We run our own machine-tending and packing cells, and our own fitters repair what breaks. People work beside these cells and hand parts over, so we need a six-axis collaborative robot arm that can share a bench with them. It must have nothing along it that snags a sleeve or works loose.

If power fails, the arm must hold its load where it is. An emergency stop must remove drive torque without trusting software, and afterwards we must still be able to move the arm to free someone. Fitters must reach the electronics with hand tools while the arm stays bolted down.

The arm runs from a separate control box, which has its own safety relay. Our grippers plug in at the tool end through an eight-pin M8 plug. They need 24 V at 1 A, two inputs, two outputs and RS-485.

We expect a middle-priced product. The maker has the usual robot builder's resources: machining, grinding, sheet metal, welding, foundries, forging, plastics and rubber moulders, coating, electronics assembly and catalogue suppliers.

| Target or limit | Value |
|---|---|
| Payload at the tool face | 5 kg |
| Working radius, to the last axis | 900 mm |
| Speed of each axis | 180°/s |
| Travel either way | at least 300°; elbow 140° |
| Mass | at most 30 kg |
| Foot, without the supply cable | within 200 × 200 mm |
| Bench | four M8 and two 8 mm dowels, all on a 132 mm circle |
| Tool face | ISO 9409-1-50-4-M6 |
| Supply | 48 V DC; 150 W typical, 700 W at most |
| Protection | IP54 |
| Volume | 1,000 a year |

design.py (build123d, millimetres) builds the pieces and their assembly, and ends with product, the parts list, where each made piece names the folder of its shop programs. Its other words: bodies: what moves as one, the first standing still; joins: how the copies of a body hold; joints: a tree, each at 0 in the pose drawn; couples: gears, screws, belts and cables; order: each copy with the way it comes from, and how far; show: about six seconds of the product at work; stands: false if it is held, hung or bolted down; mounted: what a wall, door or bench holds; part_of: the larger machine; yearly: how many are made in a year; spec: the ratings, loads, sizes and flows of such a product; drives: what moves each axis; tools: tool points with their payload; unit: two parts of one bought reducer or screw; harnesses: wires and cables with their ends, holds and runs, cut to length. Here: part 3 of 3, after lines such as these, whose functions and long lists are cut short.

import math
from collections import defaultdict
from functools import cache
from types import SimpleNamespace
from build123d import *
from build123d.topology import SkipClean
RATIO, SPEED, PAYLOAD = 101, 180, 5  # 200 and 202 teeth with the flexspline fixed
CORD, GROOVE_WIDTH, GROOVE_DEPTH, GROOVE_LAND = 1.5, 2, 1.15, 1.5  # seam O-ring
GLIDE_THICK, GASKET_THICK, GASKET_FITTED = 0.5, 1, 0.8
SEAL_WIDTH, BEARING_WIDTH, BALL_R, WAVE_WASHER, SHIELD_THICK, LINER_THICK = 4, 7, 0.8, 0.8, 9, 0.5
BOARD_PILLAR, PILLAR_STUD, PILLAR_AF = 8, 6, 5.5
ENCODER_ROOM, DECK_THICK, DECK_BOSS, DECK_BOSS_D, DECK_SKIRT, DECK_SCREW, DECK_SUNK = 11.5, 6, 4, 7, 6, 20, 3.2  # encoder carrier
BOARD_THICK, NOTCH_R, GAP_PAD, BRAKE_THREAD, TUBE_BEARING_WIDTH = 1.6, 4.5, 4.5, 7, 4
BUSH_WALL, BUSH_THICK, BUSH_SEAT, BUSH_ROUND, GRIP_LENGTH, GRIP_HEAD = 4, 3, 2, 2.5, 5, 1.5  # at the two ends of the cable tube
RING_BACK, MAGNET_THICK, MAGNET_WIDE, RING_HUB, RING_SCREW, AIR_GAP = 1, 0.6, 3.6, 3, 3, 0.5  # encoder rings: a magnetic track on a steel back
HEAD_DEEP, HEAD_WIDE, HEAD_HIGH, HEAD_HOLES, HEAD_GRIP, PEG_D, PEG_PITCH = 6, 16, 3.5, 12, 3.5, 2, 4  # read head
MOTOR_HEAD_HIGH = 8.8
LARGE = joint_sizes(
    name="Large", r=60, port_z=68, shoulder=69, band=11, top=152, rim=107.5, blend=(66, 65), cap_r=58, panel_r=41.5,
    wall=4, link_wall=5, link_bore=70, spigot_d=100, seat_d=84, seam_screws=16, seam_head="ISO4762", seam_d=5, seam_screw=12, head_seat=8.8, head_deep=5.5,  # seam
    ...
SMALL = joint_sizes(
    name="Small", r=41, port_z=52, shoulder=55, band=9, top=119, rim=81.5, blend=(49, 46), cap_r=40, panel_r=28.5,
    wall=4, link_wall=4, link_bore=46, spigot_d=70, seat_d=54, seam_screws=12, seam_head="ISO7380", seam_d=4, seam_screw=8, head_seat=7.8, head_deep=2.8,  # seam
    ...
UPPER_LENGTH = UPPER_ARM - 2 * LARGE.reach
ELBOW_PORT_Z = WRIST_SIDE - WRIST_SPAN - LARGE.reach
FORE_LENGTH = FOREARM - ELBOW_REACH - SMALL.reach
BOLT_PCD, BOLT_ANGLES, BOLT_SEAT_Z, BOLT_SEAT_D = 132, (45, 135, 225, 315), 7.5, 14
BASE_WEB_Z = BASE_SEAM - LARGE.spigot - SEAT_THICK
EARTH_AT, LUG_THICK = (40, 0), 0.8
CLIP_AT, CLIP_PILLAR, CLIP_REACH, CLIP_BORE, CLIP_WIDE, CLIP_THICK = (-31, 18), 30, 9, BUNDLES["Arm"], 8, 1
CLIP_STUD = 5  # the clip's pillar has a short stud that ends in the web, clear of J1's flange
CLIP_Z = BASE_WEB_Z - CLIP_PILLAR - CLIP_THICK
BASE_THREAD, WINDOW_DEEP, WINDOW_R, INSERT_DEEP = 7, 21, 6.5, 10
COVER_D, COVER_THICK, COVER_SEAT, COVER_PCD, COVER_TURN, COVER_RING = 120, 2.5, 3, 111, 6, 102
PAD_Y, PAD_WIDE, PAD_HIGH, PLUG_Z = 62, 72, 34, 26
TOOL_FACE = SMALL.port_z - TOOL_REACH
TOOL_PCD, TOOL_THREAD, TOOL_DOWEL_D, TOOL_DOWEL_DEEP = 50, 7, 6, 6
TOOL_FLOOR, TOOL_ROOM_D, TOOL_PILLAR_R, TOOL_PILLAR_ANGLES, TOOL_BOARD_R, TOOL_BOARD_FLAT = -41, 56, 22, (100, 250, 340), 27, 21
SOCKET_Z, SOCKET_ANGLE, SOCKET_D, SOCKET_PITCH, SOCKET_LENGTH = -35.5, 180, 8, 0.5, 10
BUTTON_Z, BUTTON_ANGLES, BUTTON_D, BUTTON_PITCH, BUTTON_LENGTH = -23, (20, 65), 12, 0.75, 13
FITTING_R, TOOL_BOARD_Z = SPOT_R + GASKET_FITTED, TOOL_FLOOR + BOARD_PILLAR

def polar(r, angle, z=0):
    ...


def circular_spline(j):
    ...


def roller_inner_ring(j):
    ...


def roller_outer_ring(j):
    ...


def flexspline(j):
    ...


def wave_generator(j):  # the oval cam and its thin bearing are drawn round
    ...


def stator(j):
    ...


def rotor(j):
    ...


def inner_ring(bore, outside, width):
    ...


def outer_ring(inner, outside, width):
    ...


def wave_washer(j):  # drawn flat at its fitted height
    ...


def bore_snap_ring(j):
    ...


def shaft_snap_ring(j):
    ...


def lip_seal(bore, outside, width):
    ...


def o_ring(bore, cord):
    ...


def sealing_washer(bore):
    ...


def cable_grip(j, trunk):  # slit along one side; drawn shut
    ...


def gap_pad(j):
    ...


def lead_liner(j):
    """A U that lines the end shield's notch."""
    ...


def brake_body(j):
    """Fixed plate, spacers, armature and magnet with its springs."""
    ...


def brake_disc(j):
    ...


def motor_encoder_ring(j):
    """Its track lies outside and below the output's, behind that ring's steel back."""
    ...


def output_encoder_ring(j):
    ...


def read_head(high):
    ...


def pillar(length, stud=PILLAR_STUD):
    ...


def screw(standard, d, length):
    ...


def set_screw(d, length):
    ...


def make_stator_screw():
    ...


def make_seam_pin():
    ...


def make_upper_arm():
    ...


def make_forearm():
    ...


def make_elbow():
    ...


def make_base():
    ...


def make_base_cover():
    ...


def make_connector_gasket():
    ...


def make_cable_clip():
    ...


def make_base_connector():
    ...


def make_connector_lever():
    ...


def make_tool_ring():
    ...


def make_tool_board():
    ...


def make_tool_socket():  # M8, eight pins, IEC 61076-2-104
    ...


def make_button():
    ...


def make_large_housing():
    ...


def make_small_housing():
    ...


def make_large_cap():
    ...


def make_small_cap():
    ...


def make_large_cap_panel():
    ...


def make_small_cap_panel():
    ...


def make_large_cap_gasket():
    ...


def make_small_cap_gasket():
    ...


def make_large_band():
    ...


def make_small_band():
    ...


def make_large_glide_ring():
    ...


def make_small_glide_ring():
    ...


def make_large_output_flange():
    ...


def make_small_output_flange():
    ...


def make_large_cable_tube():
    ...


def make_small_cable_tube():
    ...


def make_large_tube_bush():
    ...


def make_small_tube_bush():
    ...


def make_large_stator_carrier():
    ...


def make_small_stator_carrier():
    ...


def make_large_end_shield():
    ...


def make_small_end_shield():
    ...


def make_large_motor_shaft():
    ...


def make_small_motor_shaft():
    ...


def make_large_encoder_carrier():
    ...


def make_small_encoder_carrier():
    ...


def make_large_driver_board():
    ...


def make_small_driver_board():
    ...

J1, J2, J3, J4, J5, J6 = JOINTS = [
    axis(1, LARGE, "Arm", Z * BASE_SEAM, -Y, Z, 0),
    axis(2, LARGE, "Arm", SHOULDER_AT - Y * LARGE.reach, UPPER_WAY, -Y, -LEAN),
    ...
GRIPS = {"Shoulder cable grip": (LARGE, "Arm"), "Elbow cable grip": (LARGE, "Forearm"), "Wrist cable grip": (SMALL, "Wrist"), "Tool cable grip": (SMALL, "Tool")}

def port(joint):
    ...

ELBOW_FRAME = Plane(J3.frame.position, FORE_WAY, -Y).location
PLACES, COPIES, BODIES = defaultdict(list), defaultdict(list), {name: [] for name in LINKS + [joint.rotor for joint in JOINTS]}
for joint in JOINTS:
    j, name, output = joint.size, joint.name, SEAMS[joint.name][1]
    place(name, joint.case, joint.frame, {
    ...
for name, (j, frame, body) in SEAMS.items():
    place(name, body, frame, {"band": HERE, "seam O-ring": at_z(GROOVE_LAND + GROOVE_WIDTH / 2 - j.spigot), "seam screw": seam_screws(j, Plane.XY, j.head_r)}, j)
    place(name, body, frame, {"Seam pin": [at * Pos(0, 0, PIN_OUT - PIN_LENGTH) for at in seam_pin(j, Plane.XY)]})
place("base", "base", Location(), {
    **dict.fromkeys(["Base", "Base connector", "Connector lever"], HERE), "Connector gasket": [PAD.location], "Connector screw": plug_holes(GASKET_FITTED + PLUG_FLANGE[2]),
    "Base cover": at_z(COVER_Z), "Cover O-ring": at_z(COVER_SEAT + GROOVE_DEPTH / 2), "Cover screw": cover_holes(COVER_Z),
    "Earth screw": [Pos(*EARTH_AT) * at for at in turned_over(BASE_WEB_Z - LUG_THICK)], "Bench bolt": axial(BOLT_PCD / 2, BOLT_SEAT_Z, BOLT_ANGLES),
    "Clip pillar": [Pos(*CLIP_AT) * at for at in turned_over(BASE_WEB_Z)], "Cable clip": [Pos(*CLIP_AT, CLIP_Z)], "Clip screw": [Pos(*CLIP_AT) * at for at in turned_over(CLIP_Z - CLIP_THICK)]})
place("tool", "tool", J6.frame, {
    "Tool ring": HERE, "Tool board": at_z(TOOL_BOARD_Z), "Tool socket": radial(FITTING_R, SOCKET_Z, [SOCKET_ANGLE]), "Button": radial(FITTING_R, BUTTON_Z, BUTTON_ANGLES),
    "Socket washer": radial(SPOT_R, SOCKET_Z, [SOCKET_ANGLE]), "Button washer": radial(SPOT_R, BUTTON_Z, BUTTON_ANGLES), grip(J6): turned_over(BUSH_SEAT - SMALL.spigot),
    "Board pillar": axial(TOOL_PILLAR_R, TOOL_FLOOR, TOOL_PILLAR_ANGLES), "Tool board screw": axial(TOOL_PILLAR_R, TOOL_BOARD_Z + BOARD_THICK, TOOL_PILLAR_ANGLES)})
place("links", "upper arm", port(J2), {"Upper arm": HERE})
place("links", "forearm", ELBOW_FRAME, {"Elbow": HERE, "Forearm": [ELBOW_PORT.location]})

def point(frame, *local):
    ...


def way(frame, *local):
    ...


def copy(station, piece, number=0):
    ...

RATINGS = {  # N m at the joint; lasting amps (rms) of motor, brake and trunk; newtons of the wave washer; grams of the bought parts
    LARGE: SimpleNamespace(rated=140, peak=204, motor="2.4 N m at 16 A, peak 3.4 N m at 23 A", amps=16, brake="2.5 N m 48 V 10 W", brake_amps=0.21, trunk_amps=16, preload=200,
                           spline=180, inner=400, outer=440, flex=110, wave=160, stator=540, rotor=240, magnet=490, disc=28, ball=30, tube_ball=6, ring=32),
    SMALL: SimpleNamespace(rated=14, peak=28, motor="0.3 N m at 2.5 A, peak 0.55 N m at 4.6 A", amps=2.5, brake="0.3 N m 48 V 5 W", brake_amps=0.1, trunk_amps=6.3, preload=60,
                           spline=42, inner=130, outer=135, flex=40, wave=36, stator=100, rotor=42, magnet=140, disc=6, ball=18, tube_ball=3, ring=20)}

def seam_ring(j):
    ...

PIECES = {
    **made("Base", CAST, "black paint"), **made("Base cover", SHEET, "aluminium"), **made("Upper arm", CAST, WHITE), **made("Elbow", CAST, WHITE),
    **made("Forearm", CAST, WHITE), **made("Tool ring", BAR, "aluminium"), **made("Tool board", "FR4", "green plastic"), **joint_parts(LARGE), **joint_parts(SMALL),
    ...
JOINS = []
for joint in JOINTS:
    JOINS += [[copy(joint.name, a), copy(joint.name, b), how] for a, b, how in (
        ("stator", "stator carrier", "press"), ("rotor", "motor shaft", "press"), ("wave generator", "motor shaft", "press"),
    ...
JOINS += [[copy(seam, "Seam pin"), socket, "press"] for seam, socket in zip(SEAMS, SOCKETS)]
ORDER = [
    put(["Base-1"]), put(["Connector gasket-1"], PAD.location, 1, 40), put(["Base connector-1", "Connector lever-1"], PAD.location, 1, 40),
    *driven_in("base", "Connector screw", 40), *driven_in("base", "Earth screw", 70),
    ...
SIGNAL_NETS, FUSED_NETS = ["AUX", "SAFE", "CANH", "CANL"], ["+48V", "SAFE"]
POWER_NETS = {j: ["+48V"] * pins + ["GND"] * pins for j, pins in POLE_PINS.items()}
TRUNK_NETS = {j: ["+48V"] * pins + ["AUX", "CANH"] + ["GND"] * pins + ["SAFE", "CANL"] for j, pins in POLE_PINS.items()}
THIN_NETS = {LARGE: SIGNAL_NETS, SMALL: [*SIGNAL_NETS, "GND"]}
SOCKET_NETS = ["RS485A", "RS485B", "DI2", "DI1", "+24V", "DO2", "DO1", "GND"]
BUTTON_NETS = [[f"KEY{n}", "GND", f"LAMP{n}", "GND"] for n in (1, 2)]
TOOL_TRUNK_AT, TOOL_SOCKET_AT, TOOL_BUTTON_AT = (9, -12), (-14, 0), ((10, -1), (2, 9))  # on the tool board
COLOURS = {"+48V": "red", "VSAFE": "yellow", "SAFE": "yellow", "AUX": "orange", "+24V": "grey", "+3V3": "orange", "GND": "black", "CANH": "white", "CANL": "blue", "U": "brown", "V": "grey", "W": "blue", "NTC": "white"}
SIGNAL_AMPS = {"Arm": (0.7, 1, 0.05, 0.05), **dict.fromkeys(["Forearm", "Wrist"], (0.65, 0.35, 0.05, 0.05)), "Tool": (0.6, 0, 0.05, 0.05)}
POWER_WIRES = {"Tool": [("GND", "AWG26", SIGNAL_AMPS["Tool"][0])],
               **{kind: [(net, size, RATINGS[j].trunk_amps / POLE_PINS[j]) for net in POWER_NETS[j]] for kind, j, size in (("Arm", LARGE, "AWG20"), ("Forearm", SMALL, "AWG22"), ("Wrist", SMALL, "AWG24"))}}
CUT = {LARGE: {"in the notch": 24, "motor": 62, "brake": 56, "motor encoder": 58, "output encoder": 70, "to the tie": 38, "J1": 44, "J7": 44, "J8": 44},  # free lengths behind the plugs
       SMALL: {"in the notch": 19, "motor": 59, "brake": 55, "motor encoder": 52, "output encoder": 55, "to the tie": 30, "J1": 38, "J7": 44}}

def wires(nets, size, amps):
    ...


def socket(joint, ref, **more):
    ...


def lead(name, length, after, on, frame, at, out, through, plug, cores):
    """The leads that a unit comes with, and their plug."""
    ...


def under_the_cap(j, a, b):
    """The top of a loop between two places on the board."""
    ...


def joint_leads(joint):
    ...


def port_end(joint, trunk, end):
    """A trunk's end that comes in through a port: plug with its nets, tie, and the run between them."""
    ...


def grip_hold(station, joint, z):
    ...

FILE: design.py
def tube_end(joint):
    """A trunk's end that comes up through a tube: the joint's twist ends at the grip, short of the plugs."""
    j, hold = joint.size, f"{joint.name} grip"
    power, thin, outlet = ("J1", POWER_NETS[j], j.tube_socket), ("J7", THIN_NETS[j], j.thin_socket), ("J8", TRUNK_NETS[SMALL], LARGE.wrist_socket)
    sockets = dict(zip("bc", {"Forearm": [outlet], "Tool": [thin]}.get(joint.trunk, [power, thin])))
    plugs = {end: (socket(joint, ref), nets) for end, (ref, nets, _) in sockets.items()}
    return SimpleNamespace(plugs=plugs, hold=hold, holds={hold: grip_hold(joint.name, joint, j.board_z - GRIP_HEAD)},
                           runs=[[hold, CUT[j][ref], point(joint.frame, *under_the_cap(j, (0, 0), spot)), end] for end, (ref, _, spot) in sockets.items()],
                           way_out=[point(joint.frame, 0, 0, z) for z in (j.stack_z, 0 if joint is J6 else -j.spigot - 2)])


def through_link(frame, length):
    return [point(frame, 0, 0, z) for z in (-15, length / 2, length + 15)]


def trunk(name, after, kind, near, length, far, between=(), fused=(), **cover):
    """Fine-stranded wires that lie loose between two holds, where they take a joint's twist. fused: nets that leave the near end behind a fuse."""
    signals = [(net, "AWG26", amps) for net, amps in zip(SIGNAL_NETS, SIGNAL_AMPS[kind]) if amps]
    pins, cores = [[(net, f"{end}.{pin}") for end, (_, nets) in side.plugs.items() for pin, net in enumerate(nets, 1)] for side in (near, far)], []
    for net, size, amps in POWER_WIRES[kind] + signals:  # the fieldbus is a twisted pair without a jacket, drawn as two single wires
        ends = [free.pop([n for n, _ in free].index(net))[1] for free in pins]
        cores.append([f"{net}_WRIST>{net}" if net in fused else net, *ends, f"{size} PTFE flex {'twisted ' * net.startswith('CAN')}{COLOURS[net]}", amps])
    return {"name": name, "after": after, "ends": {end: plug for side in (near, far) for end, (plug, _) in side.plugs.items()}, "holds": near.holds | far.holds, "wires": cores,
            "runs": [*near.runs, {"via": [near.hold, length, *near.way_out, *between, *far.way_out[::-1], far.hold], **cover}, *far.runs]}


INSERT_Y = PAD_Y + GASKET_FITTED - INSERT_DEEP
BASE_END = SimpleNamespace(
    plugs={"a": ({"on": "Base connector-1", "by": "lead", "at": [-6, INSERT_Y, PLUG_Z], "out": [0, -1, 0], "row": [1, 0, 0], "pitch": 2}, TRUNK_NETS[LARGE])},
    hold="clip", holds={"clip": {"by": "Cable clip-1", "at": [CLIP_AT[0] + CLIP_REACH, CLIP_AT[1], CLIP_Z], "along": [0, -1, 0], "after": "Clip screw-1"}},
    runs=[["a", 42, "clip"]], way_out=[[-14, -6, PLUG_Z], [0, -3, PLUG_Z + 16]])
TOOL_END = SimpleNamespace(  # a spare turn lets the tool ring be plugged at arm's length
    plugs={"a": ({"board": "Tool board-1", "ref": "J1"}, THIN_NETS[SMALL])}, hold="flange grip", holds={"flange grip": grip_hold("tool", J6, BUSH_SEAT + GRIP_HEAD - SMALL.spigot)},
    runs=[["flange grip", 75, *[point(J6.frame, *polar(r, angle, -SMALL.spigot - 3)) for r, angle in ((8, 130), (16, 180), (18, 230), (17, 265))], "a"]], way_out=[])
HARNESSES = [
    *[harness for joint in JOINTS for harness in joint_leads(joint)],
    {"name": "Earth", "after": "Earth screw-1", "wires": [["PE", "a.1", "b.1", "1.5 mm2 green-yellow"]], "runs": [["a", 70, [25, 25, 40], "b"]],
     "ends": {"a": {"on": "Base connector-1", "by": "lead", "at": [16, INSERT_Y, PLUG_Z], "out": [0, -1, 0]},
              "b": {"on": "Earth screw-1", "by": "ring M4", "at": [*EARTH_AT, BASE_WEB_Z], "out": [-1, 0, 0], "row": [0, 0, -1]}}},
    trunk("Base to J1", "@J1 seam", "Arm", BASE_END, 230, tube_end(J1)),
    trunk("J1 to J2", "@J2 seam", "Arm", port_end(J1, "Arm", "a"), 275, tube_end(J2)),
    trunk("J2 to J3", "@upper arm head seam", "Arm", port_end(J2, "Arm", "a"), 520, port_end(J3, "Arm", "b"), through_link(port(J2), UPPER_LENGTH), cover="braid"),
    trunk("J3 to J4", "@forearm head seam", "Forearm", tube_end(J3), 574, port_end(J4, "Forearm", "a"), [point(ELBOW_FRAME, 12, 0, ELBOW_PORT_Z + 6), *through_link(port(J4), FORE_LENGTH)[::-1]], fused=FUSED_NETS),
    trunk("J4 to J5", "@J4 seam", "Wrist", tube_end(J4), 192, port_end(J5, "Wrist", "a")),
    trunk("J5 to J6", "@J5 seam", "Wrist", tube_end(J5), 192, port_end(J6, "Wrist", "a")),
    trunk("J6 to tool", "@J5 seam", "Tool", tube_end(J6), 110, TOOL_END),
    lead("Tool socket", 38, "Button-2", "Tool socket-1", J6.frame, polar(FITTING_R - SOCKET_LENGTH, SOCKET_ANGLE, SOCKET_Z), polar(-1, SOCKET_ANGLE),
         [(-TOOL_BOARD_FLAT - 3, 0, TOOL_BOARD_Z + 8), (2 - TOOL_BOARD_FLAT, 0, TOOL_BOARD_Z + 16)], {"board": "Tool board-1", "ref": "J2", "fitted_in_place": True},
         wires([net if net in ("+24V", "GND") else None for net in SOCKET_NETS], "AWG28 PTFE", 1) + wires([None if net in ("+24V", "GND") else net for net in SOCKET_NETS], "AWG28 PTFE", 0.5)),
    *[lead(f"Button {k + 1}", 30, "Button-2", f"Button-{k + 1}", J6.frame, polar(FITTING_R - BUTTON_LENGTH, angle, BUTTON_Z), polar(-1, angle), [(TOOL_BUTTON_AT[k][0] + 3, TOOL_BUTTON_AT[k][1] + 3, BUTTON_Z + 3)],
           {"board": "Tool board-1", "ref": f"J{k + 3}"}, wires(BUTTON_NETS[k], "AWG30 PTFE", 0.02)) for k, angle in enumerate(BUTTON_ANGLES)]]

if __name__ == "__main__":
    assembly = Compound(children=[
        PLACES["Base"][0] * make_base(),  # Base-1
        PLACES["Base cover"][0] * make_base_cover(),  # Base cover-1
        PLACES["Cover O-ring"][0] * o_ring(COVER_RING, CORD),  # Cover O-ring-1
        PLACES["Base connector"][0] * make_base_connector(),  # Base connector-1
        PLACES["Connector lever"][0] * make_connector_lever(),  # Connector lever-1
        PLACES["Connector gasket"][0] * make_connector_gasket(),  # Connector gasket-1
        PLACES["Clip pillar"][0] * pillar(CLIP_PILLAR, CLIP_STUD),  # Clip pillar-1
        PLACES["Cable clip"][0] * make_cable_clip(),  # Cable clip-1
        PLACES["Clip screw"][0] * screw("ISO7380", 3, 8),  # Clip screw-1
        PLACES["Upper arm"][0] * make_upper_arm(),  # Upper arm-1
        PLACES["Elbow"][0] * make_elbow(),  # Elbow-1
        PLACES["Forearm"][0] * make_forearm(),  # Forearm-1

        PLACES["Tool ring"][0] * make_tool_ring(),  # Tool ring-1
        PLACES["Tool board"][0] * make_tool_board(),  # Tool board-1
        PLACES["Tool socket"][0] * make_tool_socket(),  # Tool socket-1
        PLACES["Socket washer"][0] * sealing_washer(SOCKET_D),  # Socket washer-1
        *[at * make_large_housing() for at in PLACES["Large housing"]],  # Large housing
        *[at * make_large_cap() for at in PLACES["Large cap"]],  # Large cap
        *[at * make_large_cap_panel() for at in PLACES["Large cap panel"]],  # Large cap panel
        *[at * make_large_cap_gasket() for at in PLACES["Large cap gasket"]],  # Large cap gasket
        *[at * make_large_band() for at in PLACES["Large band"]],  # Large band
        *[at * make_large_glide_ring() for at in PLACES["Large glide ring"]],  # Large glide ring
        *[at * make_large_output_flange() for at in PLACES["Large output flange"]],  # Large output flange
        *[at * make_large_cable_tube() for at in PLACES["Large cable tube"]],  # Large cable tube
        *[at * make_large_tube_bush() for at in PLACES["Large tube bush"]],  # Large tube bush
        *[at * make_large_stator_carrier() for at in PLACES["Large stator carrier"]],  # Large stator carrier
        *[at * make_large_end_shield() for at in PLACES["Large end shield"]],  # Large end shield
        *[at * make_large_motor_shaft() for at in PLACES["Large motor shaft"]],  # Large motor shaft
        *[at * make_large_encoder_carrier() for at in PLACES["Large encoder carrier"]],  # Large encoder carrier
        *[at * make_large_driver_board() for at in PLACES["Large driver board"]],  # Large driver board
        *[at * circular_spline(LARGE) for at in PLACES["Large circular spline"]],  # Large circular spline
        *[at * flexspline(LARGE) for at in PLACES["Large flexspline"]],  # Large flexspline
        *[at * wave_generator(LARGE) for at in PLACES["Large wave generator"]],  # Large wave generator
        *[at * roller_outer_ring(LARGE) for at in PLACES["Large roller outer ring"]],  # Large roller outer ring
        *[at * roller_inner_ring(LARGE) for at in PLACES["Large roller inner ring"]],  # Large roller inner ring
        *[at * stator(LARGE) for at in PLACES["Large stator"]],  # Large stator
        *[at * rotor(LARGE) for at in PLACES["Large rotor"]],  # Large rotor
        *[at * brake_disc(LARGE) for at in PLACES["Large brake disc"]],  # Large brake disc
        *[at * inner_ring(LARGE.journal_d, LARGE.inner_ring_d, BEARING_WIDTH) for at in PLACES["Large ball inner ring"]],  # Large ball inner ring
        *[at * outer_ring(LARGE.inner_ring_d, LARGE.bearing_d, BEARING_WIDTH) for at in PLACES["Large ball outer ring"]],  # Large ball outer ring
        *[at * wave_washer(LARGE) for at in PLACES["Large wave washer"]],  # Large wave washer
        *[at * bore_snap_ring(LARGE) for at in PLACES["Large bore snap ring"]],  # Large bore snap ring
        *[at * shaft_snap_ring(LARGE) for at in PLACES["Large shaft snap ring"]],  # Large shaft snap ring
        *[at * motor_encoder_ring(LARGE) for at in PLACES["Large motor encoder ring"]],  # Large motor encoder ring
        *[at * output_encoder_ring(LARGE) for at in PLACES["Large output encoder ring"]],  # Large output encoder ring
        *[at * inner_ring(LARGE.tube_seat_d, LARGE.tube_race_d, TUBE_BEARING_WIDTH) for at in PLACES["Large tube inner ring"]],  # Large tube inner ring
        *[at * outer_ring(LARGE.tube_race_d, LARGE.tube_bearing_d, TUBE_BEARING_WIDTH) for at in PLACES["Large tube outer ring"]],  # Large tube outer ring
        *[at * gap_pad(LARGE) for at in PLACES["Large gap pad"]],  # Large gap pad
        *[at * o_ring(LARGE.bearing_d, 1) for at in PLACES["Large bearing O-ring"]],  # Large bearing O-ring
        *[at * lead_liner(LARGE) for at in PLACES["Large lead liner"]],  # Large lead liner
        *[at * brake_body(LARGE) for at in PLACES["Large brake"]],  # Large brake
        *[at * lip_seal(LARGE.hub_d, LARGE.hub_seal_d, LARGE.hub_seal) for at in PLACES["Large output seal"]],  # Large output seal
        *[at * lip_seal(LARGE.track_d, LARGE.seal_d, SEAL_WIDTH) for at in PLACES["Large motor seal"]],  # Large motor seal
        *[at * lip_seal(LARGE.nose_d, LARGE.nose_seal_d, SEAL_WIDTH) for at in PLACES["Large nose seal"]],  # Large nose seal
        *[at * o_ring(LARGE.gear_ring, 1) for at in PLACES["Large gear O-ring"]],  # Large gear O-ring
        *[at * o_ring(LARGE.spline_ring, 1) for at in PLACES["Large spline O-ring"]],  # Large spline O-ring
        *[at * o_ring(seam_ring(LARGE), CORD) for at in PLACES["Large seam O-ring"]],  # Large seam O-ring
        *[at * screw("ISO4762", LARGE.screw, LARGE.gear_screw) for at in PLACES["Large gear screw"]],  # Large gear screw
        *[at * screw("ISO4762", LARGE.screw, LARGE.flange_screw) for at in PLACES["Large flange screw"]],  # Large flange screw
        *[at * screw(LARGE.seam_head, LARGE.seam_d, LARGE.seam_screw) for at in PLACES["Large seam screw"]],  # Large seam screw
        *[at * screw("ISO4762", 3, LARGE.brake_screw) for at in PLACES["Large brake screw"]],  # Large brake screw
        *[at * pillar(LARGE.cap_pillar) for at in PLACES["Large cap pillar"]],  # Large cap pillar
        *[at * make_small_housing() for at in PLACES["Small housing"]],  # Small housing
        *[at * make_small_cap() for at in PLACES["Small cap"]],  # Small cap
        *[at * make_small_cap_panel() for at in PLACES["Small cap panel"]],  # Small cap panel
        *[at * make_small_cap_gasket() for at in PLACES["Small cap gasket"]],  # Small cap gasket
        *[at * make_small_band() for at in PLACES["Small band"]],  # Small band
        *[at * make_small_glide_ring() for at in PLACES["Small glide ring"]],  # Small glide ring
        *[at * make_small_output_flange() for at in PLACES["Small output flange"]],  # Small output flange
        *[at * make_small_cable_tube() for at in PLACES["Small cable tube"]],  # Small cable tube
        *[at * make_small_tube_bush() for at in PLACES["Small tube bush"]],  # Small tube bush
        *[at * make_small_stator_carrier() for at in PLACES["Small stator carrier"]],  # Small stator carrier
        *[at * make_small_end_shield() for at in PLACES["Small end shield"]],  # Small end shield
        *[at * make_small_motor_shaft() for at in PLACES["Small motor shaft"]],  # Small motor shaft
        *[at * make_small_encoder_carrier() for at in PLACES["Small encoder carrier"]],  # Small encoder carrier
        *[at * make_small_driver_board() for at in PLACES["Small driver board"]],  # Small driver board
        *[at * circular_spline(SMALL) for at in PLACES["Small circular spline"]],  # Small circular spline
        *[at * flexspline(SMALL) for at in PLACES["Small flexspline"]],  # Small flexspline
        *[at * wave_generator(SMALL) for at in PLACES["Small wave generator"]],  # Small wave generator
        *[at * roller_outer_ring(SMALL) for at in PLACES["Small roller outer ring"]],  # Small roller outer ring
        *[at * roller_inner_ring(SMALL) for at in PLACES["Small roller inner ring"]],  # Small roller inner ring
        *[at * stator(SMALL) for at in PLACES["Small stator"]],  # Small stator
        *[at * rotor(SMALL) for at in PLACES["Small rotor"]],  # Small rotor
        *[at * brake_disc(SMALL) for at in PLACES["Small brake disc"]],  # Small brake disc
        *[at * inner_ring(SMALL.journal_d, SMALL.inner_ring_d, BEARING_WIDTH) for at in PLACES["Small ball inner ring"]],  # Small ball inner ring
        *[at * outer_ring(SMALL.inner_ring_d, SMALL.bearing_d, BEARING_WIDTH) for at in PLACES["Small ball outer ring"]],  # Small ball outer ring
        *[at * wave_washer(SMALL) for at in PLACES["Small wave washer"]],  # Small wave washer
        *[at * bore_snap_ring(SMALL) for at in PLACES["Small bore snap ring"]],  # Small bore snap ring
        *[at * shaft_snap_ring(SMALL) for at in PLACES["Small shaft snap ring"]],  # Small shaft snap ring
        *[at * motor_encoder_ring(SMALL) for at in PLACES["Small motor encoder ring"]],  # Small motor encoder ring
        *[at * output_encoder_ring(SMALL) for at in PLACES["Small output encoder ring"]],  # Small output encoder ring
        *[at * inner_ring(SMALL.tube_seat_d, SMALL.tube_race_d, TUBE_BEARING_WIDTH) for at in PLACES["Small tube inner ring"]],  # Small tube inner ring
        *[at * outer_ring(SMALL.tube_race_d, SMALL.tube_bearing_d, TUBE_BEARING_WIDTH) for at in PLACES["Small tube outer ring"]],  # Small tube outer ring
        *[at * gap_pad(SMALL) for at in PLACES["Small gap pad"]],  # Small gap pad
        *[at * o_ring(SMALL.bearing_d, 1) for at in PLACES["Small bearing O-ring"]],  # Small bearing O-ring
        *[at * lead_liner(SMALL) for at in PLACES["Small lead liner"]],  # Small lead liner
        *[at * brake_body(SMALL) for at in PLACES["Small brake"]],  # Small brake
        *[at * lip_seal(SMALL.hub_d, SMALL.hub_seal_d, SMALL.hub_seal) for at in PLACES["Small output seal"]],  # Small output seal
        *[at * lip_seal(SMALL.track_d, SMALL.seal_d, SEAL_WIDTH) for at in PLACES["Small motor seal"]],  # Small motor seal
        *[at * lip_seal(SMALL.nose_d, SMALL.nose_seal_d, SEAL_WIDTH) for at in PLACES["Small nose seal"]],  # Small nose seal
        *[at * o_ring(SMALL.gear_ring, 1) for at in PLACES["Small gear O-ring"]],  # Small gear O-ring
        *[at * o_ring(SMALL.spline_ring, 1) for at in PLACES["Small spline O-ring"]],  # Small spline O-ring
        *[at * o_ring(seam_ring(SMALL), CORD) for at in PLACES["Small seam O-ring"]],  # Small seam O-ring
        *[at * screw("ISO4762", SMALL.screw, SMALL.gear_screw) for at in PLACES["Small gear screw"]],  # Small gear screw
        *[at * screw("ISO4762", SMALL.screw, SMALL.flange_screw) for at in PLACES["Small flange screw"]],  # Small flange screw
        *[at * screw(SMALL.seam_head, SMALL.seam_d, SMALL.seam_screw) for at in PLACES["Small seam screw"]],  # Small seam screw
        *[at * screw("ISO4762", 3, SMALL.brake_screw) for at in PLACES["Small brake screw"]],  # Small brake screw
        *[at * pillar(SMALL.cap_pillar) for at in PLACES["Small cap pillar"]],  # Small cap pillar
        *[at * make_button() for at in PLACES["Button"]],  # Button
        *[at * sealing_washer(BUTTON_D) for at in PLACES["Button washer"]],  # Button washer
        *[at * sealing_washer(3) for at in PLACES["Cap washer"]],  # Cap washer
        *[at * read_head(HEAD_HIGH) for at in PLACES["Read head"]],  # Read head
        *[at * read_head(MOTOR_HEAD_HIGH) for at in PLACES["Motor read head"]],  # Motor read head
        *[at * make_stator_screw() for at in PLACES["Stator screw"]],  # Stator screw
        *[at * make_seam_pin() for at in PLACES["Seam pin"]],  # Seam pin
        *[at * make_seam_pin() for at in PLACES["Carrier pin"]],  # Carrier pin
        *[at * set_screw(2, RING_SCREW) for at in PLACES["Ring screw"]],  # Ring screw
        *[at * screw("ISO4762", 3, DECK_SCREW) for at in PLACES["Deck screw"]],  # Deck screw
        *[at * cable_grip(*GRIPS["Shoulder cable grip"]) for at in PLACES["Shoulder cable grip"]],  # Shoulder cable grip
        *[at * cable_grip(*GRIPS["Elbow cable grip"]) for at in PLACES["Elbow cable grip"]],  # Elbow cable grip
        *[at * cable_grip(*GRIPS["Wrist cable grip"]) for at in PLACES["Wrist cable grip"]],  # Wrist cable grip
        *[at * cable_grip(*GRIPS["Tool cable grip"]) for at in PLACES["Tool cable grip"]],  # Tool cable grip
        *[at * pillar(BOARD_PILLAR) for at in PLACES["Board pillar"]],  # Board pillar
        *[at * screw("ISO10642", 3, 8) for at in PLACES["Shield screw"]],  # Shield screw
        *[at * screw("ISO10642", 3, 8) for at in PLACES["Cover screw"]],  # Cover screw
        *[at * screw("ISO4762", 2, 6) for at in PLACES["Read head screw"]],  # Read head screw
        *[at * screw("ISO7380", 3, 8) for at in PLACES["Cap screw"]],  # Cap screw
        *[at * screw("ISO7380", 3, 6) for at in PLACES["Tool board screw"]],  # Tool board screw
        *[at * screw("ISO4762", 3, 10) for at in PLACES["Connector screw"]],  # Connector screw
        *[at * screw("ISO4762", 4, 6) for at in PLACES["Earth screw"]],  # Earth screw
        *[at * screw("ISO4762", 8, BOLT_SEAT_Z) for at in PLACES["Bench bolt"]],  # Bench bolt
    ])

product = {
    "name": "Six-axis collaborative robot arm, 5 kg, 900 mm",
    "yearly": 1000,
    "pieces": PIECES,
    "bodies": BODIES,
    "joins": JOINS,
    "joints": [{"name": a.name, "type": "hinge", "on": a.before, "moves": a.after, "at": point(a.frame, 0, 0, a.size.race_z), "axis": way(a.frame, 0, 0, 1), "range": a.range} for a in JOINTS]
    + [{"name": a.rotor, "type": "hinge", "on": a.case, "moves": a.rotor, "at": point(a.frame, 0, 0, a.size.stack_z), "axis": way(a.frame, 0, 0, 1)} for a in JOINTS],
    "couples": [{"follows": a.rotor, "drive": a.name, "ratio": RATIO if a.case == a.before else -RATIO, "between": [copy(a.name, "wave generator"), copy(a.name, "circular spline" if a.case == a.before else "flexspline")], "unit": True} for a in JOINTS],
    "drives": [{"joint": a.name, "by": [copy(a.name, "stator"), copy(a.name, "rotor")], "rated": RATINGS[a.size].rated, "peak": RATINGS[a.size].peak, "speed": SPEED, "brake": True} for a in JOINTS],
    "tools": [{"on": "Tool ring-1", "at": point(J6.frame, 0, 0, TOOL_FACE), "payload_kg": PAYLOAD}],
    "harnesses": HARNESSES,
    "order": ORDER,
    "show": [
        {"move": {"J1": 30, "J2": 63, "J3": 0, "J4": 63}, "seconds": 1.2},
        {"move": {"J2": 76, "J3": 5, "J4": 81, "J6": -90}, "seconds": 0.8},
        {"move": {"J1": 130, "J2": 58, "J3": -12, "J4": 46, "J6": -180}, "seconds": 1.2},
        {"move": {"J2": 68, "J3": 2, "J4": 70, "J6": 60}, "seconds": 2},
        {"move": {"J1": 60, "J2": 20, "J3": -30, "J4": -10, "J5": -90, "J6": 180}, "seconds": 1},
        {"move": {"J1": 0, "J2": 0, "J3": 0, "J4": 0, "J5": 0, "J6": 0}, "seconds": 1.5}],
    "stands": False,
    "mounted": ["Base-1"],
    "part_of": "robot cell",  # the four bolts go into its bench
    "spec": {"grams": 23000, "volts": 48, "watts": 150, "ip": 54, "mates": [["Tool ring-1", f"PCD {TOOL_PCD}"], ["Base-1", f"PCD {BOLT_PCD}"]],
             "loads": [{"on": "Tool ring-1", "newtons": 10 * PAYLOAD, "way": [0, 0, -1], "at": point(J6.frame, 0, 0, TOOL_FACE)}]},
}
